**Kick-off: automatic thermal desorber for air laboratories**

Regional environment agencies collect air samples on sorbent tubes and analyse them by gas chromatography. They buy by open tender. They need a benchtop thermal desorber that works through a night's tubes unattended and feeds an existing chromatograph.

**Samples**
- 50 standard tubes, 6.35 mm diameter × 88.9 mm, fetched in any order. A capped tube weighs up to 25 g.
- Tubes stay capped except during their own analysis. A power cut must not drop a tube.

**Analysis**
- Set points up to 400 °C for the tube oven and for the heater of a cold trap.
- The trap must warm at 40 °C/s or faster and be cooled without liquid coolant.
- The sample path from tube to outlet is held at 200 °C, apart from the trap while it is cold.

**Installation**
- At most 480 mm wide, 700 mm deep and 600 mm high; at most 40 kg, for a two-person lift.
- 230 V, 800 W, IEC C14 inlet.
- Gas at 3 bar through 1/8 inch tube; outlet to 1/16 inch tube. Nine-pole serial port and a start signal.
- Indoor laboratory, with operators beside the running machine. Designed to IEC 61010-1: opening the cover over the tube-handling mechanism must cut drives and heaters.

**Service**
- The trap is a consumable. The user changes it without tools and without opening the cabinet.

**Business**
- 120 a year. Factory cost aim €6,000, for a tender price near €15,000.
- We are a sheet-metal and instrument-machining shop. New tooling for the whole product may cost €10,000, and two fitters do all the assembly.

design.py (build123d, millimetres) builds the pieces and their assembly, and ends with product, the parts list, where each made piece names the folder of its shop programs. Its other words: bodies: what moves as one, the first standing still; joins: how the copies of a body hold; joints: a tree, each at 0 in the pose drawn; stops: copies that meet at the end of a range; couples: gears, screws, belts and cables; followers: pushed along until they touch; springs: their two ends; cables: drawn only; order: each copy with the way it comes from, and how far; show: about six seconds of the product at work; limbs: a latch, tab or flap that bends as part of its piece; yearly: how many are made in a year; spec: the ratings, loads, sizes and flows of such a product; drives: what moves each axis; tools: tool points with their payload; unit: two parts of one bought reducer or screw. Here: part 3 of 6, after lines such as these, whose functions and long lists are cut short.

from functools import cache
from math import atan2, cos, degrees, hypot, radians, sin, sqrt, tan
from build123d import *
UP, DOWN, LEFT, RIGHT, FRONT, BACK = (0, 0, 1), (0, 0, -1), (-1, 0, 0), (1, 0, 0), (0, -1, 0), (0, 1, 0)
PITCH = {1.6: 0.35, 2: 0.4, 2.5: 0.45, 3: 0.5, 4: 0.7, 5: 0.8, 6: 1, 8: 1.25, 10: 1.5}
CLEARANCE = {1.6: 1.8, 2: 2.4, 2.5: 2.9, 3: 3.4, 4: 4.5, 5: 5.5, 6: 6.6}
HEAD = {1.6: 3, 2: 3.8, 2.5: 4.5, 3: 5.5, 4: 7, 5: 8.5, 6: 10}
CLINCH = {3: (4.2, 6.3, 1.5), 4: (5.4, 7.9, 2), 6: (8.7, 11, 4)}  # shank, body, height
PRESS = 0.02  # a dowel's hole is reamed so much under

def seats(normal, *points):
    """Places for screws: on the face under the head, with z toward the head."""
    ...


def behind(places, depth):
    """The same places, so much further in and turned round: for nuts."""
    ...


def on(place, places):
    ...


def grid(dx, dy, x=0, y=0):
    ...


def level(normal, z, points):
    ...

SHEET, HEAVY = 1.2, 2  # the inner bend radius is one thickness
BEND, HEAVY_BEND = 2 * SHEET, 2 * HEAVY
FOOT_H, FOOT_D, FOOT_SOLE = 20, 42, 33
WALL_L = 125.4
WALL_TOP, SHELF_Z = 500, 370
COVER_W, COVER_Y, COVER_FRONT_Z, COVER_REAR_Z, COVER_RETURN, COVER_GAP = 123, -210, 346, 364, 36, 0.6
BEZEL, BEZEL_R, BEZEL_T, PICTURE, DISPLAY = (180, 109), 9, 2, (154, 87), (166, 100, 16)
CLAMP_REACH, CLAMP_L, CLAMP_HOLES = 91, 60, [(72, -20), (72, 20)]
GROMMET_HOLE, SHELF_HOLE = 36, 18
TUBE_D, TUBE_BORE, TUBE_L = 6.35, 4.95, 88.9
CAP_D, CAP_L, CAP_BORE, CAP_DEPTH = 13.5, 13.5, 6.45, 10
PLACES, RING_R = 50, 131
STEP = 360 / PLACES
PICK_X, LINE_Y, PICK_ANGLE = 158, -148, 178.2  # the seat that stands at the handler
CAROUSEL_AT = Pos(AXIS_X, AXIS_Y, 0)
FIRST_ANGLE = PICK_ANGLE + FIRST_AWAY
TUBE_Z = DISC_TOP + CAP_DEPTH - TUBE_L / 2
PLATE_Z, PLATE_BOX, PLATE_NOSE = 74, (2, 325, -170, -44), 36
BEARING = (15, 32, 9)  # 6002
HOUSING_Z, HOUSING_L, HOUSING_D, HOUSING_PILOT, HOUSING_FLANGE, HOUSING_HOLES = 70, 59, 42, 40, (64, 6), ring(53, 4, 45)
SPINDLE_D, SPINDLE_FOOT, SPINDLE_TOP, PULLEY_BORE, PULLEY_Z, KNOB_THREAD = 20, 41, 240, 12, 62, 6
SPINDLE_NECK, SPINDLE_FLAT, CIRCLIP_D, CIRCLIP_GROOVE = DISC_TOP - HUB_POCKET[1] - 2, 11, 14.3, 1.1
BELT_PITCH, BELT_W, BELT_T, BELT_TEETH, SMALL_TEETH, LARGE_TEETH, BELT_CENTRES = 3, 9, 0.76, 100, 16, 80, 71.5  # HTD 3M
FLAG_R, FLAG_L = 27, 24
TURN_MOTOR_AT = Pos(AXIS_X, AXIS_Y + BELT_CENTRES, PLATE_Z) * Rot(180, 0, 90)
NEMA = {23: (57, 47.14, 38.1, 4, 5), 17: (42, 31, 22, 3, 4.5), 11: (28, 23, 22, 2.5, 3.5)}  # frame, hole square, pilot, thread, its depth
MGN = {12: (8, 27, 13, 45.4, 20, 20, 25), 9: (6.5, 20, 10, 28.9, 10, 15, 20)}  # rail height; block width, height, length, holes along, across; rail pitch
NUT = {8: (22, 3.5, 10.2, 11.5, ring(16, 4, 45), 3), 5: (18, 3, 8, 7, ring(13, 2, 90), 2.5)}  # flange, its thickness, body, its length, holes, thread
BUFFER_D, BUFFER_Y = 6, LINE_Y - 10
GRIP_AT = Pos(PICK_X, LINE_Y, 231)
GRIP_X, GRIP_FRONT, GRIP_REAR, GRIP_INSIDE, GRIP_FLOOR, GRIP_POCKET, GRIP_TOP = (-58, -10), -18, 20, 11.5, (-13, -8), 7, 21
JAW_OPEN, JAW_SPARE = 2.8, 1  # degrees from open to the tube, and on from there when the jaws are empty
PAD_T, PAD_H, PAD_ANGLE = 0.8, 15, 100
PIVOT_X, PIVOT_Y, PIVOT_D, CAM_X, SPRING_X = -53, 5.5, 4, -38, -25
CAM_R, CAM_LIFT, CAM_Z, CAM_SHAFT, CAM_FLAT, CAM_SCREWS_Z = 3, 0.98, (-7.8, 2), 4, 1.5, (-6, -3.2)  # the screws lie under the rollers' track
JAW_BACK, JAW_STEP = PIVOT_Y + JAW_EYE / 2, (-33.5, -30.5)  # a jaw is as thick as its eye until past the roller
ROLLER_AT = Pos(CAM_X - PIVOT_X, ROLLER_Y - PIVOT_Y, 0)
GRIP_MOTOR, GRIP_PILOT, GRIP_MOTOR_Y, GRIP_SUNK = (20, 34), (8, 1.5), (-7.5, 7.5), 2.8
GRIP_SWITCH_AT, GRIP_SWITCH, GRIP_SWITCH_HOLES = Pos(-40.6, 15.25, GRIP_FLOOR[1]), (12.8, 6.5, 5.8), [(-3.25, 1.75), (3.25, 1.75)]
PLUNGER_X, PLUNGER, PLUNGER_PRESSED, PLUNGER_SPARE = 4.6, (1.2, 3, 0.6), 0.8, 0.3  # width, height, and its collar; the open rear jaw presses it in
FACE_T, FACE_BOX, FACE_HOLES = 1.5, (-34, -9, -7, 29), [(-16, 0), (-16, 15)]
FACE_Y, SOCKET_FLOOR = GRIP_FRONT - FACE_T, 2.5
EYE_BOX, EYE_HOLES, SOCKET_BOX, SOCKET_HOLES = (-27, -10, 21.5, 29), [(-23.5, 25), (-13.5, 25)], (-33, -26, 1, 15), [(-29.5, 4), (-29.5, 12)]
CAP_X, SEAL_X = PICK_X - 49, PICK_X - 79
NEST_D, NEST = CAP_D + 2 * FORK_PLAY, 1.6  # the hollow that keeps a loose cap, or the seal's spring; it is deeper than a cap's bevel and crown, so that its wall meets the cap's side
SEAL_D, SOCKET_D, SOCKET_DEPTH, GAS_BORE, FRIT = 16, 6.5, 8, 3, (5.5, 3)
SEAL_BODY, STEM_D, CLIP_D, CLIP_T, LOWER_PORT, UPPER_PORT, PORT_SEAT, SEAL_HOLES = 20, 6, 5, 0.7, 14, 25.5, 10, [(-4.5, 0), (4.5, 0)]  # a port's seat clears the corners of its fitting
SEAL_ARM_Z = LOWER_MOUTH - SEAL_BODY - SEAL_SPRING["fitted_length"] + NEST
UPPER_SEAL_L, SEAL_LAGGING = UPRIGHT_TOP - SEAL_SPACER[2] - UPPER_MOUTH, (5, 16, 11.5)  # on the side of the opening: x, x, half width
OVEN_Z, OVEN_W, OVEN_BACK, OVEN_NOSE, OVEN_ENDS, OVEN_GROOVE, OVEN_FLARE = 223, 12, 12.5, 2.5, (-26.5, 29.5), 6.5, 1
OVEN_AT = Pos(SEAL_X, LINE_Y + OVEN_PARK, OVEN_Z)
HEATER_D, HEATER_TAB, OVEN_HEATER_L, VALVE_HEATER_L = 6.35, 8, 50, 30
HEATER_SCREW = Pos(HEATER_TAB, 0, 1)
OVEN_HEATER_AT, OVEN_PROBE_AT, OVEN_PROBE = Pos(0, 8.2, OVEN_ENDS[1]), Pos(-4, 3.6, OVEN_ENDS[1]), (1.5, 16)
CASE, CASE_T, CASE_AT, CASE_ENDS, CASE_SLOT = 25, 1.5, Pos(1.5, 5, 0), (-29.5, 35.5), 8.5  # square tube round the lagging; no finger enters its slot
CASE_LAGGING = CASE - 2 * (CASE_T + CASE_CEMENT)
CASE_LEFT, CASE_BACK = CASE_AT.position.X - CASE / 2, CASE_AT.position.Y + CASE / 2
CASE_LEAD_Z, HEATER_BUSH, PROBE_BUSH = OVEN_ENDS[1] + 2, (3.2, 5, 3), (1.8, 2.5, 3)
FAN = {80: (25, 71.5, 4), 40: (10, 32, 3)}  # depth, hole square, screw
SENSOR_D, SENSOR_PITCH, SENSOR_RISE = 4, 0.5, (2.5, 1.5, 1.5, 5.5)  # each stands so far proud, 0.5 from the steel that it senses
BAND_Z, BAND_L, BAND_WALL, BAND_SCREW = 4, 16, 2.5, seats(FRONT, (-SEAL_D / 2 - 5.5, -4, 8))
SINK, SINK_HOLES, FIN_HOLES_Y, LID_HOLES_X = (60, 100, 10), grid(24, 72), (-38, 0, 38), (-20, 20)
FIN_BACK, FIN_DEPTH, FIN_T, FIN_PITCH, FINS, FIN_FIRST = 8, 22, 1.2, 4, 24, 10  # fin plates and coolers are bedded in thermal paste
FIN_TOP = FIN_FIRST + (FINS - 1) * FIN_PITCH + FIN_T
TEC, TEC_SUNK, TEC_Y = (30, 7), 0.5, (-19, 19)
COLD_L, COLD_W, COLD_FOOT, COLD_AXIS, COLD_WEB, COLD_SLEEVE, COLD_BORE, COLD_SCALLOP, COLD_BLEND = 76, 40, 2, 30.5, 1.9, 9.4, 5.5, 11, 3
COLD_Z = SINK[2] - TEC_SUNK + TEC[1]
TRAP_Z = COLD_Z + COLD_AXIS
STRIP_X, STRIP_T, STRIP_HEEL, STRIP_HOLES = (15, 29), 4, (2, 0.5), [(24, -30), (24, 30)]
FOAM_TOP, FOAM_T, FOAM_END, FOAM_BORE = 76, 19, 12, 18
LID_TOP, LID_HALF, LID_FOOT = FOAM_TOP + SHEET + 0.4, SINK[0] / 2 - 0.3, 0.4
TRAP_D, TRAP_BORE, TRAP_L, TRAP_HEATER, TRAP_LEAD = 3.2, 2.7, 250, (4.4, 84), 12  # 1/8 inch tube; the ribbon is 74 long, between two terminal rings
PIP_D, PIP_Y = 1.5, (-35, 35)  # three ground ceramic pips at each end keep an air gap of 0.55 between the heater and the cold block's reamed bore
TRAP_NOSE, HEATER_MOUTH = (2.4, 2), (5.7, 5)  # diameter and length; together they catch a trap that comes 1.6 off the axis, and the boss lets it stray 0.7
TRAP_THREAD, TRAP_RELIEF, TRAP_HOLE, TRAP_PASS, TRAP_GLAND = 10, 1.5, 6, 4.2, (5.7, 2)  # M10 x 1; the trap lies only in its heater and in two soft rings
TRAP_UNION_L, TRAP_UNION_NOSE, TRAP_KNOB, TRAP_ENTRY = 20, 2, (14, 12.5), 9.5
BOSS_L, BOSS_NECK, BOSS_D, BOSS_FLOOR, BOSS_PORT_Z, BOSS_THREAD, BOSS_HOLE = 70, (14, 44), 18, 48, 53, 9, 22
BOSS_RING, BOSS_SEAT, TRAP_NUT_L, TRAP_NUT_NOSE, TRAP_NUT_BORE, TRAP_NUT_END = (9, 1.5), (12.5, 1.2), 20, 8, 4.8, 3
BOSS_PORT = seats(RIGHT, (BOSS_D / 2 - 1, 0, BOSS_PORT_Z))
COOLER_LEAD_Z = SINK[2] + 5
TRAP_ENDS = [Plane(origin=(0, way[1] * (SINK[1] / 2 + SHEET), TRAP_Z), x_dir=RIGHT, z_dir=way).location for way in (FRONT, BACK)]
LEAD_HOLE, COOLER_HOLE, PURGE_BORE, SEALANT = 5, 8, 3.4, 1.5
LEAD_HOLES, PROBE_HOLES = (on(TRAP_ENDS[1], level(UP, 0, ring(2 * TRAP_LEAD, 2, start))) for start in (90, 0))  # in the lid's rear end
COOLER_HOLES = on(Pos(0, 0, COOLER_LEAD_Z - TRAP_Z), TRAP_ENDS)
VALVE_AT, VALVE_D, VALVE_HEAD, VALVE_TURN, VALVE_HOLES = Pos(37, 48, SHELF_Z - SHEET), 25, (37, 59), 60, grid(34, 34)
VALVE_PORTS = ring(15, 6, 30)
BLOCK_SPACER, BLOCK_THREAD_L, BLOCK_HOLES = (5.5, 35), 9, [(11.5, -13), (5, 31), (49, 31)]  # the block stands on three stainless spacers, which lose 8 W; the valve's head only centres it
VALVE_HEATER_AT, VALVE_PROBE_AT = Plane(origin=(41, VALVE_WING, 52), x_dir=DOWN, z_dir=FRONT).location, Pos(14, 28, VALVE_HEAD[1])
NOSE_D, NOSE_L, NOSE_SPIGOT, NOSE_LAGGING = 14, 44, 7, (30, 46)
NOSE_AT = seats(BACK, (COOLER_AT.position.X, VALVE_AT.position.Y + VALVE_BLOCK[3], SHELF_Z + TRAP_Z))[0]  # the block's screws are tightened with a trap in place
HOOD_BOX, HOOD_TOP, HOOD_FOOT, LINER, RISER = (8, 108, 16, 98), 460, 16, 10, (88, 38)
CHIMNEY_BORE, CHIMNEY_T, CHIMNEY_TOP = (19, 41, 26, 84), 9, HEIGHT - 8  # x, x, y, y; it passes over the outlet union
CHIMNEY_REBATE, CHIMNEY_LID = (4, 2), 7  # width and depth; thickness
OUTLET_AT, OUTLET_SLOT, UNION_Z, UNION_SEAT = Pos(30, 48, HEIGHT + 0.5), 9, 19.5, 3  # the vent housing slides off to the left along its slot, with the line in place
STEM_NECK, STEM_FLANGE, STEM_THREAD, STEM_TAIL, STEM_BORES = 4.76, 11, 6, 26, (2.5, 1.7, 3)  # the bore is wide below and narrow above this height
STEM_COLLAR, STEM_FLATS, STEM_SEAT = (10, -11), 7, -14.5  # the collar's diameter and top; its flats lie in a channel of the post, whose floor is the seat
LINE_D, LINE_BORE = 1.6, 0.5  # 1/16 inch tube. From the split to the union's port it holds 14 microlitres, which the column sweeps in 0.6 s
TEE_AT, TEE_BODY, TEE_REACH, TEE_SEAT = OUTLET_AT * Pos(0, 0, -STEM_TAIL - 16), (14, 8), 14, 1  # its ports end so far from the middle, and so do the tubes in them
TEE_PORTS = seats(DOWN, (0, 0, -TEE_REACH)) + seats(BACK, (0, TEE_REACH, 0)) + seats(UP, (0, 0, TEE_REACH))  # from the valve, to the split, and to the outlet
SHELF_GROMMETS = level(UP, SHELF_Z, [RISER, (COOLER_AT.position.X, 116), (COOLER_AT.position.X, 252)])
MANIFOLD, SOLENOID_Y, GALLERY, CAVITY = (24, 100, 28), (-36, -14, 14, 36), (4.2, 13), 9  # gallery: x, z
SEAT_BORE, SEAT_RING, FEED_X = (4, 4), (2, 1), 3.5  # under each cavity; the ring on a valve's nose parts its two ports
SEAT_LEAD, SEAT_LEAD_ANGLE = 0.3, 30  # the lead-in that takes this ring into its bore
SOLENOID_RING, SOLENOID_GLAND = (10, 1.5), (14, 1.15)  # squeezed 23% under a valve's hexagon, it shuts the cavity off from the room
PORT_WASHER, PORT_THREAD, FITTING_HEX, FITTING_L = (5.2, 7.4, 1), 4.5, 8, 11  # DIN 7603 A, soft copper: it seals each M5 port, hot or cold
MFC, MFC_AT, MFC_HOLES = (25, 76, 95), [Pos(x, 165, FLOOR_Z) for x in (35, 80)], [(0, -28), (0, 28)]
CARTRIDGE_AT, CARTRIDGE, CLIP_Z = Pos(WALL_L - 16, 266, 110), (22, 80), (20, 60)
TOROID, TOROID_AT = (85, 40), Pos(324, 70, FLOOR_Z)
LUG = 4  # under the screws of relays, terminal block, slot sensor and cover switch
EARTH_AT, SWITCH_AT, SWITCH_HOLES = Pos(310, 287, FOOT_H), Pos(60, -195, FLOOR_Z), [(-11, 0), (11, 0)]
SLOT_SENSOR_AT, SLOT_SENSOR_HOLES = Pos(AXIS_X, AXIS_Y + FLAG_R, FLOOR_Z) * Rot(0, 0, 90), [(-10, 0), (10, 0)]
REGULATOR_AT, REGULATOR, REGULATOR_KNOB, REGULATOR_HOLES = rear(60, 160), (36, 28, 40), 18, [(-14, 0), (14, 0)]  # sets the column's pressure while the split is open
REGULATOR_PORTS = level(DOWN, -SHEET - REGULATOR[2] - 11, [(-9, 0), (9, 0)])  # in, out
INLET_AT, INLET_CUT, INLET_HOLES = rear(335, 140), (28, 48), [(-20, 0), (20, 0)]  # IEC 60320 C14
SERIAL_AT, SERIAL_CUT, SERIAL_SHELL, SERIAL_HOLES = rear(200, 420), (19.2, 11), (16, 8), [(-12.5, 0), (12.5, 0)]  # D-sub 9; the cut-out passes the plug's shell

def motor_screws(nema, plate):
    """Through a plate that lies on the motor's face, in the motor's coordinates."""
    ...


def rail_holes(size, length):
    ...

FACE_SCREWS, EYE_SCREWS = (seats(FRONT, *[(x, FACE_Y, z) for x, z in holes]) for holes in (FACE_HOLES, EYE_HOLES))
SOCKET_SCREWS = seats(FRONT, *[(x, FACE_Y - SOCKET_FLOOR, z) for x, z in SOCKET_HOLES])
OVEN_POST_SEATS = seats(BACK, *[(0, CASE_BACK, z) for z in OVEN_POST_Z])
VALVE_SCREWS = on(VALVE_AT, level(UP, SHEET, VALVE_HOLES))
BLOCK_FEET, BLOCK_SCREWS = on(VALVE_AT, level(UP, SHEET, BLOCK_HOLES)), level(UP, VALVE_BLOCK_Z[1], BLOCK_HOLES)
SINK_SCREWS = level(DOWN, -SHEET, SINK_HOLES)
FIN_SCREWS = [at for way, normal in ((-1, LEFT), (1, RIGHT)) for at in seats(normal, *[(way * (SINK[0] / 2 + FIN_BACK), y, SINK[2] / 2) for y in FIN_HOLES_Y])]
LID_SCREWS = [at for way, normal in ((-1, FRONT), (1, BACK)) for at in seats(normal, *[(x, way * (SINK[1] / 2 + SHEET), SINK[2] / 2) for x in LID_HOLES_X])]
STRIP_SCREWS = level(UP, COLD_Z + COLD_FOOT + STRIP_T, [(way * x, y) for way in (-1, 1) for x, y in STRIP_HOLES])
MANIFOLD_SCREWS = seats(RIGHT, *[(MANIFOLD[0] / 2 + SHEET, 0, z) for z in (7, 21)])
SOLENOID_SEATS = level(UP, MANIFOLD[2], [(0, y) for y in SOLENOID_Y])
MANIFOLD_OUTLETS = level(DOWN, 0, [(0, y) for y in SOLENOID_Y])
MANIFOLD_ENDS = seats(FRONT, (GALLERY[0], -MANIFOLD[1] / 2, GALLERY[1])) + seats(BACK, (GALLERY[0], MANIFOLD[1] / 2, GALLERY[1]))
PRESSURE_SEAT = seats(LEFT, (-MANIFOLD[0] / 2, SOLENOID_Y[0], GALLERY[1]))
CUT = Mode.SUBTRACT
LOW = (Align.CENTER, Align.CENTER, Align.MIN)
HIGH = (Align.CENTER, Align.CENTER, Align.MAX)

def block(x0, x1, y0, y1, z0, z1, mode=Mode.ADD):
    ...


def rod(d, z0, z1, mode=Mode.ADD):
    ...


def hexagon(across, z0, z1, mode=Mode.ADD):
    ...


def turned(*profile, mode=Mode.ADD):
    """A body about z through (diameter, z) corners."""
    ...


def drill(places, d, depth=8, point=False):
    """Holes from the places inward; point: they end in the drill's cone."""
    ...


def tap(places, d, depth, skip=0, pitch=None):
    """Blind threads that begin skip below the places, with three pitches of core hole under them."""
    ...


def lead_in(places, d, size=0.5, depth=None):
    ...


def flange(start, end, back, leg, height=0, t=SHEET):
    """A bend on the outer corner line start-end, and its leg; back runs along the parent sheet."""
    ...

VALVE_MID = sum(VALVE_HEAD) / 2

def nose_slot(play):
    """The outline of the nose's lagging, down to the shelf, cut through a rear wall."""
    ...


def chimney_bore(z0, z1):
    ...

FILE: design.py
@cache
def make_outlet_stem():
    """Carries the union and keeps the liner hot."""
    top, neck, (collar, shoulder), (wide, narrow, step) = UNION_Z - UNION_SEAT, STEM_NECK, STEM_COLLAR, STEM_BORES
    d, core = STEM_THREAD, STEM_THREAD - 1.4
    with BuildPart() as stem:
        turned((0, top), (neck - 0.6, top), (neck, top - 0.3), (neck, 2.5), (7, 1.5), (STEM_FLANGE, 1), (STEM_FLANGE, 0), (d, 0), (d, shoulder), (collar, shoulder), (collar, STEM_SEAT),
               (core, STEM_SEAT), (core, STEM_SEAT - 1.5), (d, STEM_SEAT - 1.5), (d, 0.8 - STEM_TAIL), (d - 1.6, -STEM_TAIL), (0, -STEM_TAIL))
        rod(narrow, -STEM_TAIL, top, CUT)
        drill(seats(DOWN, (0, 0, -STEM_TAIL)), wide, STEM_TAIL + step, point=True)
        for way in (-1, 1):
            block(-collar, collar, way * STEM_FLATS / 2, way * collar, STEM_SEAT, shoulder, CUT)
    return stem.part


@cache
def make_sink_base():
    width, length, thick = SINK
    with BuildPart() as base:
        Box(width, length, thick, align=LOW)
        with BuildSketch(Plane.XY.offset(thick)):  # seats for the two coolers
            with Locations(*[(0, y) for y in TEC_Y]):
                RectangleRounded(TEC[0] + 1.4, TEC[0] + 1.4, 2.2)
        extrude(amount=-TEC_SUNK, mode=CUT)
        tap(SINK_SCREWS, 4, 6, skip=SHEET)
        drill(STRIP_SCREWS, 3, 30)
        tap(FIN_SCREWS, 4, 10, skip=FIN_BACK)
        tap(LID_SCREWS, 3, 6, skip=SHEET)
    return base.part


@cache
def make_fin_plate():
    x, half = SINK[0] / 2, SINK[1] / 2
    with BuildPart() as sink:
        block(x, x + FIN_BACK, -half, half, 0, FIN_TOP)
        with Locations(*[(x + FIN_BACK, 0, FIN_FIRST + k * FIN_PITCH) for k in range(FINS)]):
            Box(FIN_DEPTH, SINK[1], FIN_T, align=(Align.MIN, Align.CENTER, Align.MIN))
        drill(FIN_SCREWS[len(FIN_HOLES_Y):], CLEARANCE[4], FIN_BACK)
    return sink.part


@cache
def make_cold_block():
    with BuildPart() as cold:
        with BuildSketch(Plane.XZ) as section:
            Rectangle(COLD_W, COLD_FOOT, align=(Align.CENTER, Align.MIN))
            Rectangle(COLD_WEB, COLD_AXIS, align=(Align.CENTER, Align.MIN))
            with Locations((0, COLD_AXIS)):
                Circle(COLD_SLEEVE / 2)
            fillet([v for v in section.vertices() if COLD_FOOT + 1 < v.Y < COLD_AXIS - 1], COLD_BLEND)
        extrude(amount=COLD_L / 2, both=True)
        mouths = seats(FRONT, (0, -COLD_L / 2, COLD_AXIS)) + seats(BACK, (0, COLD_L / 2, COLD_AXIS))
        drill(mouths[:1], COLD_BORE, COLD_L)
        lead_in(mouths, COLD_BORE)
        drill(seats(RIGHT, *[(COLD_WEB, way * COLD_L / 2, COLD_FOOT + COLD_SCALLOP + 1) for way in (-1, 1)]), 2 * COLD_SCALLOP)  # the web is waisted to keep the trap's ends warm
    return cold.part


@cache
def make_clamp_strip():
    """A toe clamp: it stands on its heel, and its lip presses the cold block onto the coolers."""
    lip = COLD_Z + COLD_FOOT
    with BuildPart() as strip:
        block(*STRIP_X, -COLD_L / 2, COLD_L / 2, SINK[2], lip + STRIP_T)
        block(0, COLD_W / 2 + 0.3, -COLD_L, COLD_L, 0, lip, CUT)
        block(0, STRIP_X[1] - STRIP_HEEL[0], -COLD_L, COLD_L, 0, SINK[2] + STRIP_HEEL[1], CUT)
        drill(STRIP_SCREWS[2:], CLEARANCE[3], 20)
    return strip.part


@cache
def make_foam_slab():
    lip, half = COLD_Z + COLD_FOOT, SINK[0] / 2 - 0.2
    with BuildPart() as slab:
        block(-half, half, 0, FOAM_T, lip + STRIP_T + 3.2, FOAM_TOP)
        block(0.3 - STRIP_X[0], STRIP_X[0] - 0.3, 0, FOAM_T, lip, FOAM_TOP)
        block(-COLD_WEB / 2 - 0.2, COLD_WEB / 2 + 0.2, 0, FOAM_T, 0, TRAP_Z, CUT)
        drill(seats(FRONT, (0, 0, TRAP_Z)), FOAM_BORE, FOAM_T)
        block(-2, 2, 0, FOAM_T, TRAP_Z, TRAP_Z + TRAP_LEAD + 2, CUT)  # for the heater's front lead
    return slab.part


@cache
def make_foam_end():
    half = SINK[0] / 2 - 0.2
    with BuildPart() as slab:
        block(-half, half, 0, FOAM_END, SINK[2], FOAM_TOP)
        drill(seats(FRONT, (0, 0, TRAP_Z)), 2 * TRAP_LEAD + 7, FOAM_END)
        block(-5, 5, 0, FOAM_END, SINK[2], COOLER_LEAD_Z + 5, CUT)
    return slab.part


@cache
def make_cooler_lid():
    half, end, top = LID_HALF, SINK[1] / 2 + SHEET, LID_TOP
    with BuildPart() as lid:
        block(-half, half, BEND - end, end - BEND, top - SHEET, top)
        for y, back in ((-end, BACK), (end, FRONT)):
            flange((-half, y, top), (half, y, top), back, DOWN, top - LID_FOOT)
        drill(LID_SCREWS, CLEARANCE[3])
        drill(TRAP_ENDS, TRAP_HOLE)
        drill(LEAD_HOLES + PROBE_HOLES, LEAD_HOLE)
        drill(COOLER_HOLES, COOLER_HOLE)
    return lid.part


@cache
def make_trap_boss():
    """Soldered to the lid. The ring in its floor shuts the gas off from the cooler's box; the gas line goes into its side, and stays there while the trap is changed."""
    (neck, step), (seat, deep), spigot, core = BOSS_NECK, BOSS_SEAT, TRAP_HOLE - 0.1, TRAP_THREAD - 1
    gland, floor = TRAP_GLAND[0], BOSS_FLOOR - TRAP_GLAND[1]
    with BuildPart() as boss:
        turned((TRAP_PASS, -SHEET), (spigot, -SHEET), (spigot, 0), (neck, 0), (neck, step), (BOSS_D, step + 2), (BOSS_D, BOSS_L - 1), (BOSS_D - 2, BOSS_L), (seat, BOSS_L), (seat, BOSS_L - deep),
               (TRAP_THREAD, BOSS_L - deep), (TRAP_THREAD, BOSS_L - BOSS_THREAD), (core, BOSS_L - BOSS_THREAD), (core, BOSS_FLOOR), (gland, BOSS_FLOOR), (gland, floor), (TRAP_PASS, floor))
        lead_in(seats(UP, (0, 0, BOSS_FLOOR)), gland, 0.3)
        drill(behind(BOSS_PORT, 0), PORT_SEAT, 2)
        drill(BOSS_PORT, 5, BOSS_D / 2 - 1)
    return boss.part


@cache
def make_trap_nut():
    """A blind, knurled hand nut outside the rear panel; its tip keeps the trap's ring in the boss. The gas passes from the trap's end along its bore, and through a cross hole to the boss's port."""
    tip, end, core = BOSS_FLOOR + 0.1, BOSS_L + TRAP_NUT_L, TRAP_THREAD - 1.4
    start = BOSS_L - BOSS_THREAD + 1.5
    with BuildPart() as nut:
        turned((TRAP_NUT_BORE, tip), (TRAP_NUT_NOSE, tip), (TRAP_NUT_NOSE, start), (TRAP_THREAD, start + 1), (TRAP_THREAD, BOSS_L - TRAP_RELIEF), (core, BOSS_L - TRAP_RELIEF), (core, BOSS_L), (BOSS_D, BOSS_L), (BOSS_D, end - 1), (BOSS_D - 2, end),
               (0, end), (0, end - TRAP_NUT_END), (TRAP_NUT_BORE, end - TRAP_NUT_END))
        drill(seats(RIGHT, (TRAP_NUT_NOSE / 2, 0, BOSS_PORT_Z)), 2, TRAP_NUT_NOSE / 2)
    return nut.part


@cache
def make_trap_union():
    """A knurled nut in the valve block that bottoms on the hot nose; the trap is pushed into its ring from the rear."""
    (gland, deep), (d, knob), nose, tip, top = TRAP_GLAND, TRAP_KNOB, TRAP_THREAD - 1.4, TRAP_UNION_NOSE, TRAP_UNION_L
    floor, bore = TRAP_ENTRY + 0.2, TRAP_D + 0.3
    with BuildPart() as union:
        turned((gland, tip), (nose, tip), (TRAP_THREAD, tip + 0.7), (TRAP_THREAD, knob - 2), (nose, knob - 2), (nose, knob), (d, knob), (d, top - 0.5), (d - 1, top),
               (1.5, top), (1.5, floor), (bore, floor), (bore, tip + deep), (gland, tip + deep))
        tap(seats(UP, (0, 0, top)), 5, 5)
    return union.part


@cache
def make_manifold():
    """A supply gallery from the front end and a vent gallery from the rear end, with two valves on each."""
    width, length, height = MANIFOLD
    with BuildPart() as body:
        Box(width, length, height, align=LOW)
        drill(SOLENOID_SEATS, *SOLENOID_GLAND)
        drill(SOLENOID_SEATS, 10, CAVITY - 2)
        drill(SOLENOID_SEATS, 9, CAVITY)
        drill(SOLENOID_SEATS, SEAT_BORE[0], CAVITY + SEAT_BORE[1], point=True)
        lead_in(on(Pos(0, 0, -CAVITY), SOLENOID_SEATS), SEAT_BORE[0], SEAT_LEAD, SEAT_LEAD / tan(radians(SEAT_LEAD_ANGLE)))
        drill(SOLENOID_SEATS, 2, height - 6)
        drill(on(Pos(FEED_X, 0, 0), SOLENOID_SEATS), 1.5, height - GALLERY[1], point=True)
        tap(MANIFOLD_OUTLETS + MANIFOLD_ENDS + PRESSURE_SEAT, 5, 5)
        drill(MANIFOLD_ENDS, 4.2, 39, point=True)
        drill(PRESSURE_SEAT, 1.5, width / 2, point=True)
        tap(MANIFOLD_SCREWS, 4, 8, skip=SHEET)
    return body.part


# ======== Standard parts

@cache
def standard(name):
    """A catalogue part by its name, such as ISO4762 M3x8."""
    norm, size = name.split()
    d, length = ([float(n) for n in size.lstrip("M").split("x")] + [0])[:2]
    with BuildPart() as part:
        if norm == "ISO4762":
            turned((0, -length), (d, -length), (d, 0), (HEAD[d], 0), (HEAD[d], d), (0, d))
            hexagon(0.8 * d, 0.45 * d, d, CUT)
        elif norm == "ISO7380":
            turned((0, -length), (d, -length), (d, 0), (1.9 * d, 0), (1.9 * d, 0.1 * d), (1.5 * d, 0.36 * d), (0.8 * d, 0.55 * d), (0, 0.55 * d))
            hexagon(0.63 * d, 0.2 * d, d, CUT)
        elif norm == "ISO10642":
            turned((0, -length), (d, -length), (d, -0.62 * d), (2.24 * d, 0), (0, 0))
            hexagon(0.63 * d, -0.4 * d, 0, CUT)
        elif norm == "ISO4026":
            turned((0, -length), (0.75 * d, -length), (d, 0.12 * d - length), (d, 0), (0, 0))
            hexagon(0.5 * d, -0.39 * length, 0, CUT)
        elif norm in ("ISO2338", "STUD"):
            rod(d, 0, length)
        elif norm == "STANDOFF":
            rod(CLINCH[d][0], 0, length)
            rod(d, 0, length, CUT)
        elif norm == "CLINCH":
            shank, body, height = CLINCH[d]
            turned((d, -0.9), (shank, -0.9), (shank, 0), (body, 0), (body, height), (d, height))
        elif norm in ("ISO4032", "ISO4035"):
            hexagon({4: 7, 6: 10, 10: 16, 12: 18}[d], 0, d * (0.8 if norm == "ISO4032" else 0.5))
            rod(d, 0, d, CUT)
        elif norm == "ORING":
            Torus((d + length) / 2, length / 2)
        elif norm == "DIN6799":
            rod(11, 0, CLIP_T)
            rod(d, 0, CLIP_T, CUT)
            block(-0.41 * d, 0.41 * d, 0, 11, 0, CLIP_T, CUT)
    return part.part


@cache
def sleeve(bore, outside, length):
    """Bushes, spacers, filters and bearing rings."""
    with BuildPart() as part:
        rod(outside, 0, length)
        if bore:
            rod(bore, 0, length, CUT)
    return part.part


@cache
def make_circlip():
    with BuildPart() as clip:
        turned((CIRCLIP_D, 0), (19, 0), (19, 1), (CIRCLIP_D, 1))
        block(-1, 1, 0, 10, 0, 1, CUT)
    return clip.part


# ======== Bought units, to their catalogue sizes

def threads(places, d, depth, skip=0, male=False, pitch=None):
    """The threads of a bought unit, for the product's list."""
    return [{"male": male, "d": d, "pitch": pitch or PITCH[d], "from": (at * Pos(0, 0, -skip)).position, "to": (at * Pos(0, 0, -skip - depth)).position} for at in places]


ORIGIN = seats(UP, (0, 0, 0))
SHAFT = {23: 6.35, 17: 8, 11: 5}
MOTOR_L = {23: 56, 17: 40, 11: 40}
ROTOR_D = {23: 30, 17: 22, 11: 15}


@cache
def make_stepper(nema):
    """The face lies on z = 0 and the shaft points up; the socket is at the rear of the +y side."""
    frame, _, pilot, thread, depth = NEMA[nema]
    with BuildPart() as motor:
        Box(frame, frame, MOTOR_L[nema], align=HIGH)
        chamfer(motor.edges().filter_by(Axis.Z), frame / 16)
        rod(pilot, 0, 2)
        rod(SHAFT[nema] + 0.06, 2, 4 - MOTOR_L[nema], CUT)
        rod(ROTOR_D[nema] + 0.2, -9.95, 9.95 - MOTOR_L[nema], CUT)
        drill(motor_screws(nema, 0), thread, depth)
        block(-6, 6, frame / 2, frame / 2 + 5, 2 - MOTOR_L[nema], 9 - MOTOR_L[nema])
    return motor.part


@cache
def make_rotor(nema, length):
    """A stepper's rotor with its shaft or lead screw."""
    with BuildPart() as shaft:
        rod(SHAFT[nema], 4.05 - MOTOR_L[nema], length)
        rod(ROTOR_D[nema], -10, 10 - MOTOR_L[nema])
        if nema == 23:
            block(SHAFT[nema] / 2 - 0.5, 5, -5, 5, 4, length, CUT)
    return shaft.part


@cache
def make_lead_nut(d, tapped):
    rim, thick, body, length, holes, thread = NUT[d]
    with BuildPart() as nut:
        turned((d + 0.06, -length), (body, -length), (body, 0), (rim, 0), (rim, thick), (d + 0.06, thick))
        drill(level(UP, thick, holes), thread if tapped else CLEARANCE[thread], thick)
    return nut.part


def rail_section(size, play):
    height = MGN[size][0]
    with BuildSketch(Plane.YZ) as section:
        Rectangle(size + 2 * play, height + play, align=(Align.CENTER, Align.MIN))
        with Locations((-size / 2 - 0.3, height - 2), (size / 2 + 0.3, height - 2)):
            Circle(1.2 - play, mode=CUT)
    return section.sketch


@cache
def make_rail(size, length):
    with BuildPart() as rail:
        extrude(rail_section(size, 0), amount=length / 2, both=True)
        holes = level(UP, MGN[size][0], rail_holes(size, length))
        drill(holes, 3.5, 10)
        drill(holes, 6, 4.5 if size == 12 else 3.5)
    return rail.part


BLOCK_THREAD = {12: 3.5, 9: 3}


def block_holes(size):
    return level(UP, MGN[size][2], grid(*MGN[size][4:6]))


@cache
def make_rail_block(size):
    _, width, height, length = MGN[size][:4]
    with BuildPart() as runner:
        block(-length / 2, length / 2, -width / 2, width / 2, size / 3 - 1, height)
        extrude(rail_section(size, 0.04), amount=length, both=True, mode=CUT)
        drill(block_holes(size), 3, BLOCK_THREAD[size])
    return runner.part


def pulley_radius(teeth):
    return teeth * BELT_PITCH / radians(360) - BELT_T / 2


PULLEY_SCREW = {LARGE_TEETH: seats(RIGHT, (15, 0, -15)), SMALL_TEETH: seats(RIGHT, (SHAFT[23] / 2 + 4.5, 0, -15))}


@cache
def make_pulley(teeth):
    """Its toothed face lies under z = 0."""
    large, radius = teeth == LARGE_TEETH, pulley_radius(teeth)
    with BuildPart() as pulley:
        with BuildSketch():
            Circle(radius)
            with PolarLocations(radius - 0.3, teeth):
                Circle(0.95, mode=CUT)
        extrude(amount=-BELT_W - 1)
        rod(30 if large else 18, -BELT_W - 1, -20 if large else -18)
        if large:
            drill(level(DOWN, -BELT_W - 1, [(0, FLAG_R)]), 3 - PRESS, 5)
        else:
            rod(18, 0, 1)
        rod(PULLEY_BORE if large else SHAFT[23] + 0.02, -20, 1, CUT)
        drill(on(Pos(0 if large else 2, 0, 0), PULLEY_SCREW[teeth]), 5 if large else 3, 14 if large else 9)
    return pulley.part


@cache
def make_belt():
    def loop(grow):
        large, small = pulley_radius(LARGE_TEETH) + grow, pulley_radius(SMALL_TEETH) + grow
        s = (large - small) / BELT_CENTRES
        c = sqrt(1 - s * s)
        with BuildSketch() as outline:
            with BuildLine():
                ThreePointArc((large * c, large * s), (0, -large), (-large * c, large * s))
                Line((-large * c, large * s), (-small * c, BELT_CENTRES + small * s))
                ThreePointArc((-small * c, BELT_CENTRES + small * s), (0, BELT_CENTRES + small), (small * c, BELT_CENTRES + small * s))
                Line((small * c, BELT_CENTRES + small * s), (large * c, large * s))
            make_face()
        return outline.sketch

    with BuildPart() as belt:
        extrude(loop(BELT_T), amount=BELT_W, dir=DOWN)
        extrude(loop(0), amount=BELT_W, dir=DOWN, mode=CUT)
    return belt.part


@cache
def make_foot():
    with BuildPart() as foot:
        turned((6.4, 0), (FOOT_D, 0), (FOOT_D - 3, 5 - FOOT_H), (FOOT_SOLE, -FOOT_H), (13, -FOOT_H), (13, -8), (6.4, -8))
        fillet(foot.edges().filter_by(GeomType.CIRCLE).filter_by(lambda e: FOOT_SOLE / 2 - 0.1 < e.radius < FOOT_D / 2 - 0.1), 2.5)
    return foot.part


@cache
def make_grommet(hole, bore, bores_x=(0,)):
    with BuildPart() as grommet:
        turned((0, 1.5), (hole + 3, 1.5), (hole + 3, 0), (hole, 0), (hole, -SHEET), (hole + 1.2, -SHEET), (hole - 1, -SHEET - 2), (0, -SHEET - 2))
        drill(level(UP, 1.5, [(x, 0) for x in bores_x]), bore)
    return grommet.part


@cache
def make_lid_sealant():
    """A bead that shuts the seam between the cooler's lid and a fin plate: up one end, along the top and down the other."""
    wall, half = SINK[0] / 2, SINK[1] / 2
    with BuildPart() as bead:
        with BuildSketch(Plane.YZ.offset(LID_HALF)) as edge:
            with Locations((0, LID_FOOT)):
                Rectangle(2 * (half + SHEET), LID_TOP - LID_FOOT, align=(Align.CENTER, Align.MIN))
                Rectangle(2 * half, LID_TOP - LID_FOOT - SHEET, align=(Align.CENTER, Align.MIN), mode=CUT)
            for z, radius in ((LID_TOP - SHEET, SHEET), (LID_TOP, BEND)):
                fillet([v for v in edge.vertices() if abs(v.Y - z) < 0.01], radius)
        extrude(amount=wall + SEALANT - LID_HALF, dir=RIGHT)
        block(wall - SEALANT, wall, SHEET - half, half - SHEET, LID_TOP, LID_TOP + SEALANT)
        block(wall, wall + FIN_BACK, -half, half, 0, FIN_TOP, CUT)
    return bead.part


@cache
def make_cable_clip():
    """Self-adhesive; the cable runs along y."""
    with BuildPart() as clip:
        Box(12, 12, 1.5, align=LOW)
        Box(6, 5, 7, align=LOW)
        drill(seats(FRONT, (0, -3, 4)), 3)
    return clip.part


@cache
def make_buffer():
    with BuildPart() as buffer:
        turned((0, -6), (3, -6), (3, 0), (BUFFER_D, 0), (BUFFER_D, 9), (0, 9))
    return buffer.part


@cache
def make_pivot():
    with BuildPart() as screw:
        turned((0, -4), (3, -4), (3, 0), (PIVOT_D - 0.04, 0), (PIVOT_D - 0.04, 16), (7, 16), (7, 19), (0, 19))
        hexagon(2, 17, 19, CUT)
    return screw.part


GRIP_MOTOR_HOLES = level(UP, 0, [(0, y) for y in GRIP_MOTOR_Y])


@cache
def make_grip_motor():
    d, length = GRIP_MOTOR
    with BuildPart() as motor:
        rod(d, -length, 0)
        block(-3, 3, -d / 2 - 2.5, 1 - d / 2, 1 - length, 7 - length)
        rod(GRIP_PILOT[0], 0, GRIP_PILOT[1])
        rod(CAM_SHAFT + 0.04, GRIP_PILOT[1], -8, CUT)
        drill(GRIP_MOTOR_HOLES, 2.5, 5)
    return motor.part


@cache
def make_grip_shaft():
    with BuildPart() as shaft:
        rod(CAM_SHAFT - 0.02, -7.95, CAM_Z[1] - GRIP_FLOOR[0])
        block(-2, 2, CAM_FLAT, 2, 5, 20, CUT)
    return shaft.part


def plunger(play, tip, collar_from, collar_to, mode):
    """Stem and collar of the grip switch's plunger, from the inside of its front wall."""
    (width, height, collar), wall = PLUNGER, PLUNGER[2] - GRIP_SWITCH[1] / 2
    for wider, y0, y1 in ((play, tip, wall + collar_from), (play + collar, wall + collar_from, wall + collar_to)):
        with Locations((PLUNGER_X, (y0 + y1) / 2, GRIP_SWITCH[2] / 2)):
            Box(width + wider, y1 - y0, height + wider, mode=mode)


@cache
def make_grip_switch():
    with BuildPart() as switch:
        Box(*GRIP_SWITCH, align=LOW)
        plunger(0.1, -GRIP_SWITCH[1], 0, PLUNGER_PRESSED + PLUNGER[2] + PLUNGER_SPARE, CUT)
        drill(level(UP, GRIP_SWITCH[2], GRIP_SWITCH_HOLES), 2.1)
    return switch.part


@cache
def make_grip_plunger():
    jaw = JAW_BACK + (GRIP_SWITCH_AT.position.X + PLUNGER_X + PLUNGER[0] / 2 - PIVOT_X) * tan(radians(JAW_OPEN))
    with BuildPart() as pin:
        plunger(0, jaw - GRIP_SWITCH_AT.position.Y, PLUNGER_PRESSED, PLUNGER_PRESSED + PLUNGER[2], Mode.ADD)
    return pin.part


@cache
def make_cap_sensor():
    x0, x1, z0, z1 = EYE_BOX
    with BuildPart() as sensor:
        block(x0, x1, GRIP_FRONT, -12, z0, z1)
        drill(EYE_SCREWS, 2, FACE_T + 5)
        block(x0 + 3, x1 - 3, -16.5, -13.5, z1 - 2, z1, CUT)
    return sensor.part


@cache
def make_sensor_plug():
    x0, x1, _, z = EYE_BOX
    with BuildPart() as plug:
        with BuildSketch(Plane.XZ.offset(12)):
            Polygon((x0, z), (x1 - 1, z), (x1 - 1, z + 4), (x1 - 5, z + 8), (x0 + 2, z + 8), (x0, z + 6), align=None)
        extrude(amount=7, dir=FRONT)
        block(x0 + 3 - PRESS, x1 - 3 + PRESS, -16.5, -13.5, z - 2, z)
    return plug.part


@cache
def make_flex_socket():
    x0, x1, z0, z1 = SOCKET_BOX
    with BuildPart() as socket:
        block(x0, x1, FACE_Y - 4.5, FACE_Y, z0, z1)
        drill(SOCKET_SCREWS, 2.2)
        drill(behind(SOCKET_SCREWS, 0), 4.2)
    return socket.part


@cache
def make_home_sensor():
    with BuildPart() as sensor:
        rod(SENSOR_D, -22, 0)
    return sensor.part


@cache
def make_slot_sensor():
    with BuildPart() as sensor:
        block(-13, 13, -3.5, 3.5, 0, LUG)
        block(-6.5, 6.5, -3.5, 3.5, LUG, 18)
        block(-2.5, 2.5, -3.5, 3.5, 9, 18, CUT)
        block(-5, 5, 3.5, 10, 0, 5)
        drill(level(DOWN, 0, SLOT_SENSOR_HOLES), CLEARANCE[3])
    return sensor.part


@cache
def make_cover_switch():
    """Drawn with its plunger pressed 3 of its 5 in by the left cover."""
    with BuildPart() as switch:
        block(-14, 14, -8, 8, 0, LUG)
        block(-7.5, 7.5, -8, 8, LUG, 10)
        block(-2, 2, COVER_Y + SHEET - SWITCH_AT.position.Y, -8, 3, 7)
        drill(level(DOWN, 0, SWITCH_HOLES), CLEARANCE[3])
    return switch.part


@cache
def make_fitting():
    with BuildPart() as fitting:
        rod(5, -PORT_THREAD, 0)
        hexagon(FITTING_HEX, 0, 4)
        rod(5.5, 4, 6)
        hexagon(7, 6, FITTING_L)
        rod(2, -PORT_THREAD, FITTING_L, CUT)
    return fitting.part


def case_lagging(z0, z1):
    """Fills the oven's case, with room for the cement."""
    with BuildSketch(Plane.XY.offset(z0)) as section:
        with Locations(CASE_AT):
            Rectangle(CASE_LAGGING, CASE_LAGGING)
        SlotCenterPoint((0, -CASE), (0, 0), CASE_SLOT, mode=CUT)
    extrude(section.sketch, amount=z1 - z0)


@cache
def make_oven_liner():
    with BuildPart() as cup:
        case_lagging(CASE_ENDS[0], OVEN_ENDS[1] + 0.4)
        block(-OVEN_W / 2 - 0.05, OVEN_W / 2 + 0.05, -OVEN_NOSE - 0.1, OVEN_BACK, OVEN_ENDS[0], CASE_ENDS[1], CUT)
    return cup.part


@cache
def make_oven_lid():
    with BuildPart() as lid:
        case_lagging(OVEN_ENDS[1] + 0.4, CASE_ENDS[1])
        for at, d in ((OVEN_HEATER_AT, HEATER_D), (OVEN_PROBE_AT, OVEN_PROBE[0])):
            block(CASE_LEFT, at.position.X + d / 2 + 0.1, at.position.Y - d / 2 - 0.1, at.position.Y + d / 2 + 0.1, 0, CASE_LEAD_Z + 2.1, CUT)
    return lid.part


@cache
def make_seal_lagging():
    x0, x1, half = SEAL_LAGGING
    with BuildPart() as shell:
        block(x0, x1, -half, half, 0, UPPER_SEAL_L)
        rod(SEAL_D + 0.1, 0, UPPER_SEAL_L, CUT)
        rod(SEAL_D + 2 * BAND_WALL + 0.4, BAND_Z - 0.2, BAND_Z + BAND_L + 0.2, CUT)
    return shell.part


@cache
def make_valve_heater():
    with BuildPart() as cartridge:
        with BuildSketch():
            with Locations((HEATER_TAB / 2, 0)):
                SlotCenterToCenter(HEATER_TAB, 7.5)
        extrude(amount=1)
        rod(HEATER_D - 0.05, -VALVE_HEATER_L, 2)
        drill([HEATER_SCREW], CLEARANCE[3])
    return cartridge.part


@cache
def make_thermocouple():
    with BuildPart() as probe:
        rod(4, -6, 0)
        hexagon(7, 0, 3)
    return probe.part


@cache
def make_band_heater():
    with BuildPart() as band:
        turned((SEAL_D, 0), (SEAL_D + 2 * BAND_WALL, 0), (SEAL_D + 2 * BAND_WALL, BAND_L), (SEAL_D, BAND_L))
        block(-SEAL_D / 2 - 9, -SEAL_D / 2 - 1, -4, 4, 0, BAND_L)
        block(-SEAL_D, 0, -0.75, 0.75, 0, BAND_L, CUT)
        drill(BAND_SCREW, 3)
        drill(BAND_SCREW, CLEARANCE[3], 4)
    return band.part


@cache
def make_fan(size):
    depth, square, screw = FAN[size]
    with BuildPart() as fan:
        with BuildSketch():
            RectangleRounded(size, size, size / 14)
            Circle(size / 2 - 2, mode=CUT)
            Circle(size / 5)
        extrude(amount=depth)
        with Locations(*[Rot(0, 0, angle) for angle in (45, 135)]):
            Box(size - 2, size / 20, 1.5, align=LOW)
        with Locations(*[Rot(0, 0, 360 * k / 7) * Pos(size * 0.31, 0, depth * 0.55) * Rot(35, 0, 0) for k in range(7)]):
            Box(size / 4, size / 5, 1)
        drill(level(DOWN, 0, grid(square, square)), CLEARANCE[screw], depth)
    return fan.part


@cache
def make_valve():
    """Actuator under z = 0, then the long standoff and the head with its six ports."""
    with BuildPart() as valve:
        block(-22, 22, -22, 22, -72, 0)
        rod(14, 0, VALVE_HEAD[0])
        rod(VALVE_D, *VALVE_HEAD)
        with Locations(*level(UP, VALVE_HEAD[1], VALVE_PORTS)):
            Cylinder(2.6, 5, align=LOW)
        rod(6.1, -30, VALVE_MID - 4, CUT)
        rod(18.6, VALVE_MID - 4, VALVE_MID + 2, CUT)
        drill(level(UP, VALVE_HEAD[1] + 5, VALVE_PORTS), 1, VALVE_HEAD[1] + 3 - VALVE_MID)
        drill(level(UP, 0, VALVE_HOLES), 3, 6)
    return valve.part


@cache
def make_valve_rotor():
    """Three grooves join neighbouring ports."""
    with BuildPart() as rotor:
        rod(6, -29.95, VALVE_MID - 3.95)
        rod(18.5, VALVE_MID - 3.95, VALVE_MID + 1.98)
        with BuildSketch(Plane.XY.offset(VALVE_MID + 1)):
            for angle in (30, 150, 270):
                SlotArc(CenterArc((0, 0), hypot(*VALVE_PORTS[0]), angle, VALVE_TURN, mode=Mode.PRIVATE), 1)
        extrude(amount=1, mode=CUT)
    return rotor.part


SPACER_ENDS = seats(DOWN, (0, 0, 0)) + seats(UP, (0, 0, BLOCK_SPACER[1]))


@cache
def make_block_spacer():
    with BuildPart() as spacer:
        hexagon(BLOCK_SPACER[0], 0, BLOCK_SPACER[1])
        drill(SPACER_ENDS, 3, BLOCK_THREAD_L)
    return spacer.part


@cache
def make_liner_floor():
    x0, x1, y0, y1 = HOOD_BOX
    with BuildPart() as pad:
        block(x0 + 1.5, x1 - 1.5, y0 + 1.5, y1 - 1.5, SHELF_Z, SHELF_Z + LINER)
        drill([Pos(0, 0, LINER + SHEET) * VALVE_AT], VALVE_D + 1, LINER)
        drill(level(UP, SHELF_Z + LINER, [RISER]), 16, LINER)
        drill(behind(SHELF_GROMMETS[:1], 0), SHELF_HOLE + 4, 2)
        drill(behind(VALVE_SCREWS, 0), 7, 3.5)
        drill(behind(BLOCK_FEET, 0), BLOCK_SPACER[0] + 1.5, LINER)
    return pad.part


@cache
def make_liner():
    x0, x1, y0, y1 = HOOD_BOX
    top = HOOD_TOP - SHEET
    with BuildPart() as cup:
        block(x0 + 1.5, x1 - 1.5, y0 + 1.5, y1 - 1.5, SHELF_Z + LINER, top)
        chamfer(cup.edges().group_by(Axis.Z)[-1], 2)
        block(x0 + LINER, x1 - LINER, y0 + LINER, y1 - LINER, SHELF_Z, top - LINER, CUT)
        nose_slot(0.1)
        chimney_bore(top - LINER, top)
    return cup.part


@cache
def make_chimney():
    (x0, x1, y0, y1), (wider, deep) = CHIMNEY_BORE, CHIMNEY_REBATE
    with BuildPart() as shaft:
        block(x0 - CHIMNEY_T, x1 + CHIMNEY_T, y0 - CHIMNEY_T, y1 + CHIMNEY_T, HOOD_TOP, CHIMNEY_TOP)
        chimney_bore(HOOD_TOP, CHIMNEY_TOP)
        block(x0 - wider, x1 + wider, y0 - wider, y1 + wider, CHIMNEY_TOP - deep, CHIMNEY_TOP, CUT)
    return shaft.part


@cache
def make_chimney_lid():
    """One of two halves that lie in the chimney's rebate, drawn about the outlet's axis."""
    (_, x1, y0, y1), (x, y, _), wider = CHIMNEY_BORE, OUTLET_AT.position, CHIMNEY_REBATE[0] - 0.2
    with BuildPart() as lid:
        block(0, x1 - x + wider, y0 - y - wider, y1 - y + wider, -CHIMNEY_LID / 2, CHIMNEY_LID / 2)
        rod(STEM_THREAD + 1, -CHIMNEY_LID, CHIMNEY_LID, CUT)
    return lid.part

@cache
def make_nose_lagging():
    """A sleeve, with a foot that fills the slot in the hood's liner."""
    (d, length), (x, y, z) = NOSE_LAGGING, NOSE_AT.position
    with BuildPart() as lagging:
        with Locations(NOSE_AT):
            Cylinder(d / 2, length, align=LOW)
        block(x - d / 2, x + d / 2, HOOD_BOX[3] - LINER, HOOD_BOX[3] - 1.5, SHELF_Z + LINER, z)
        drill(behind([NOSE_AT], 0), NOSE_D + 0.1, length)
    return lagging.part


@cache
def make_union():
    """The tee on top, along z, with its branch toward -y. A plug fills its rear port."""
    with BuildPart() as union:
        rod(11, -10, 10)
        hexagon(12, -5, 5)
        for way in (-1, 1):
            hexagon(15, way * 9, way * 18)
            turned((0, way * 18), (14, way * 18), (13, way * 21), (0, way * 21))
        with Locations(*seats(FRONT, (0, -5, 0))):
            Cylinder(3.5, 3, align=LOW)
        rod(4, 19, 21, CUT)
        rod(LINE_D, UNION_SEAT, 21, CUT)
        rod(LINE_BORE, -LINE_BORE / 2, UNION_SEAT, CUT)
        drill(seats(FRONT, (0, -8, 0)), STEM_NECK + 0.04, 8 - UNION_SEAT)
        drill(seats(FRONT, (0, -8, 0)), LINE_BORE, 8)
    return union.part


@cache
def make_split_tee():
    """Three tubes butt on its narrow cross, each held by a ferrule and a nut. It hangs on the outlet's liner."""
    with BuildPart() as tee:
        Cylinder(TEE_BODY[0] / 2, TEE_BODY[1], rotation=(0, 90, 0))
        with Locations(*TEE_PORTS):
            Cylinder(2.4, TEE_REACH - 4, align=HIGH)
            Cylinder(3.5, 4, align=HIGH)
        drill(TEE_PORTS, LINE_D, TEE_REACH - TEE_SEAT)
        drill(TEE_PORTS[:1], LINE_BORE, 2 * TEE_REACH)
        drill(TEE_PORTS[1:2], LINE_BORE, TEE_REACH)
    return tee.part


@cache
def make_cooler():
    with BuildPart() as module:
        Box(TEC[0], TEC[0], TEC[1], align=LOW)
    return module.part


@cache
def make_trap():
    """Its front end is swaged to a nose, which finds the heater, the grommet and the ring."""
    tip, length = TRAP_NOSE
    with BuildPart() as trap:
        turned((tip - TRAP_D + TRAP_BORE, 0), (tip, 0), (TRAP_D, length), (TRAP_D, TRAP_L), (TRAP_BORE, TRAP_L), (TRAP_BORE, length))
    return trap.part


@cache
def make_trap_heater():
    """The sleeve's rear end is flared, to lead the trap in."""
    (d, length), (mouth, flare), bore = TRAP_HEATER, HEATER_MOUTH, TRAP_D + 0.1
    with BuildPart() as heater:
        rod(d, -length / 2, length / 2)
        with Locations(*[Pos(0, 0, z) * Rot(0, 0, angle) for z in PIP_Y for angle in (0, 120, 240)]):
            Box(COLD_BORE, PIP_D, PIP_D, align=(Align.MIN, Align.CENTER, Align.CENTER))
        rod(COLD_BORE - 0.04, -length, length, Mode.INTERSECT)
        rod(bore, -length, length, CUT)
        turned((bore, length / 2), (d, length / 2), (mouth + d - bore, length / 2 + flare), (mouth, length / 2 + flare))
    return heater.part


@cache
def make_regulator():
    with BuildPart() as regulator:
        with Locations((0, 0, -SHEET)):
            Box(*REGULATOR, align=HIGH)
        turned((0, -SHEET), (10, -SHEET), (10, 2), (REGULATOR_KNOB, 2), (REGULATOR_KNOB, 15), (REGULATOR_KNOB - 2, 16), (0, 16))
        with Locations(*REGULATOR_PORTS):
            Cylinder(3.5, 11, align=HIGH)
        drill(level(UP, -SHEET, REGULATOR_HOLES), 3, 6)
    return regulator.part


@cache
def make_solenoid():
    with BuildPart() as valve:
        nose, root, groove = SEAT_BORE[0] - 0.05, SEAT_BORE[0] - 1.7 * SEAT_RING[1], -CAVITY - SEAT_BORE[1] / 2
        turned((0, 0), (10, 0), (10, -6), (nose, -6), (nose, groove + 0.7), (root, groove + 0.7), (root, groove - 0.7), (nose, groove - 0.7), (nose, groove - 1.5), (0, groove - 1.5))
        hexagon(16, 0, 5)
        rod(19, 5, 32)
        block(-4, 4, -2.5, 2.5, 32, 37)
    return valve.part


@cache
def make_pressure_sensor():
    with BuildPart() as sensor:
        rod(5, -PORT_THREAD, 0)
        hexagon(12, 0, 6)
        rod(13, 6, 28)
    return sensor.part


@cache
def make_flow_controller():
    width, length, height = MFC
    with BuildPart() as unit:
        Box(width, length, height, align=LOW)
        with Locations(*seats(FRONT, (0, -length / 2, 13)), *seats(BACK, (0, length / 2, 13))):
            Cylinder(6, 16, align=LOW)
        block(-6, 6, -15, 15, height, height + 6)
        drill(level(DOWN, 0, MFC_HOLES), 4)
    return unit.part


@cache
def make_vent_trap():
    d, length = CARTRIDGE
    with BuildPart() as trap:
        turned((0, -8), (8, -8), (8, 0), (d, 0), (d, length), (8, length), (8, length + 8), (0, length + 8))
    return trap.part


@cache
def make_trap_clip():
    """A pipe clip, drawn about its screw; the cartridge lies along x."""
    d = CARTRIDGE[0]
    centre = WALL_L - 2 - CARTRIDGE_AT.position.X
    with BuildPart() as clip:
        with BuildSketch(Plane.YZ):
            with Locations((0, -2)):
                Rectangle(16, 8, align=(Align.CENTER, Align.MIN))
            with Locations((0, centre)):
                Circle(d / 2 + 1.5)
                Circle(d / 2, mode=CUT)
                Rectangle(d - 1.2, d, align=(Align.CENTER, Align.MIN), mode=CUT)
        extrude(amount=6, both=True)
        drill(ORIGIN, CLEARANCE[3])
        drill(behind(ORIGIN, 0), 6.5)
    return clip.part


@cache
def make_cased_unit(size, holes):
    """A supply: a case with a terminal step at its rear and M4 holes below."""
    width, length, height = size
    with BuildPart() as unit:
        Box(width, length, height, align=LOW)
        block(-width / 2 + 4, width / 2 - 4, length / 2 - 10, length / 2, height - 10, height, CUT)
        drill(level(DOWN, 0, holes), 4, 6)
    return unit.part


@cache
def make_lugged_unit(size, holes):
    """Relays and the terminal block: terminals on top, and sunk lugs for their screws."""
    with BuildPart() as unit:
        Box(*size, align=LOW)
        with Locations(*level(UP, LUG, holes)):
            Box(10, 13, size[2], align=LOW, mode=CUT)
        drill(level(UP, LUG, holes), CLEARANCE[4])
    return unit.part


@cache
def make_transformer():
    with BuildPart() as toroid:
        rod(TOROID[0], 0, TOROID[1])
        fillet(toroid.edges().filter_by(GeomType.CIRCLE), 8)
        drill(behind(ORIGIN, 0), 6, 14)
    return toroid.part


@cache
def make_inlet():
    width, height = INLET_CUT
    with BuildPart() as inlet:
        with BuildSketch():
            RectangleRounded(50, height + 8, 5)
        extrude(amount=2)
        with BuildSketch():
            RectangleRounded(width - 0.6, height - 0.6, 2)
        extrude(amount=-28)
        block(-12, 12, -21, -4, -14, 2, CUT)
        block(-9, 9, 9, 21, 2, 6)
        drill(level(UP, 2, INLET_HOLES), CLEARANCE[3])
    return inlet.part


@cache
def make_serial_socket():
    with BuildPart() as socket:
        block(-15.5, 15.5, -6.3, 6.3, -SHEET - 5, -SHEET)
        with BuildSketch(Plane.XY.offset(-SHEET)):
            RectangleRounded(*SERIAL_SHELL, 2.5)
        extrude(amount=6)
        drill(level(UP, -SHEET, SERIAL_HOLES), 3, 5)
    return socket.part


@cache
def make_panel_port(d):
    """Bulkhead unions and round sockets; a thin nut holds them from inside."""
    with BuildPart() as port:
        rod(d, -14, 0)
        hexagon(d + 4, 0, 4)
        rod(d, 4, 14)
        drill(seats(UP, (0, 0, 14)), *((3.2, 28) if d == 10 else (8, 9)))
    return port.part


DISPLAY_HOLES = level(DOWN, -DISPLAY[2], [(way * x, y) for way in (-1, 1) for x, y in CLAMP_HOLES])


@cache
def make_display():
    with BuildPart() as display:
        Box(*DISPLAY, align=HIGH)
        with BuildSketch():
            RectangleRounded(*PICTURE, 0.5)
        extrude(amount=BEZEL_T - 0.2)
        block(-10, 10, -40, -32, -DISPLAY[2] - 5, -DISPLAY[2])
        drill(DISPLAY_HOLES, 3, 6)
    return display.part


# ======== Where the copies stand

TURNED = CAROUSEL_AT * Rot(0, 0, FIRST_ANGLE - 180)
TUBES = [CAROUSEL_AT * Rot(0, 0, FIRST_ANGLE + k * STEP) * Pos(RING_R, 0, TUBE_Z) for k in range(PLACES)]
CAPS = [at * Rot(turn, 0, 0) * Pos(0, 0, TUBE_L / 2 - CAP_DEPTH) for at in TUBES for turn in (0, 180)]
BEARINGS = [CAROUSEL_AT * Pos(0, 0, HOUSING_Z + z) for z in (0, HOUSING_L - BEARING[2])]
LARGE_PULLEY_AT, SMALL_PULLEY_AT = TURNED * Pos(0, 0, PULLEY_Z), TURN_MOTOR_AT * Pos(0, 0, PLATE_Z - PULLEY_Z + BELT_W + 1)
JAWS = [GRIP_AT * Rot(turn, 0, 0) * Pos(PIVOT_X, PIVOT_Y, 0) * Rot(0, 0, JAW_OPEN) for turn in (0, 180)]
PADS = [at * Pos(-PIVOT_X, -PIVOT_Y, 0) * Rot(0, 0, 90 - PAD_ANGLE / 2) for at in JAWS]
ROLLERS = [at * ROLLER_AT for at in JAWS]
JAW_SPRINGS = [GRIP_AT * Rot(turn, 0, 0) * seats(FRONT, (SPRING_X, -GRIP_FRONT, 0))[0] for turn in (0, 180)]
CAM_AT, GRIP_MOTOR_AT = GRIP_AT * Pos(CAM_X, 0, 0), GRIP_AT * Pos(CAM_X, 0, GRIP_FLOOR[0])
SEAL_SPRING_AT = Pos(SEAL_X, LINE_Y, SEAL_ARM_Z - NEST)
VALVE_HEATER, VALVE_PROBE = VALVE_AT * VALVE_HEATER_AT, VALVE_AT * VALVE_PROBE_AT
OVEN_POSTS = on(OVEN_AT, OVEN_POST_SEATS)
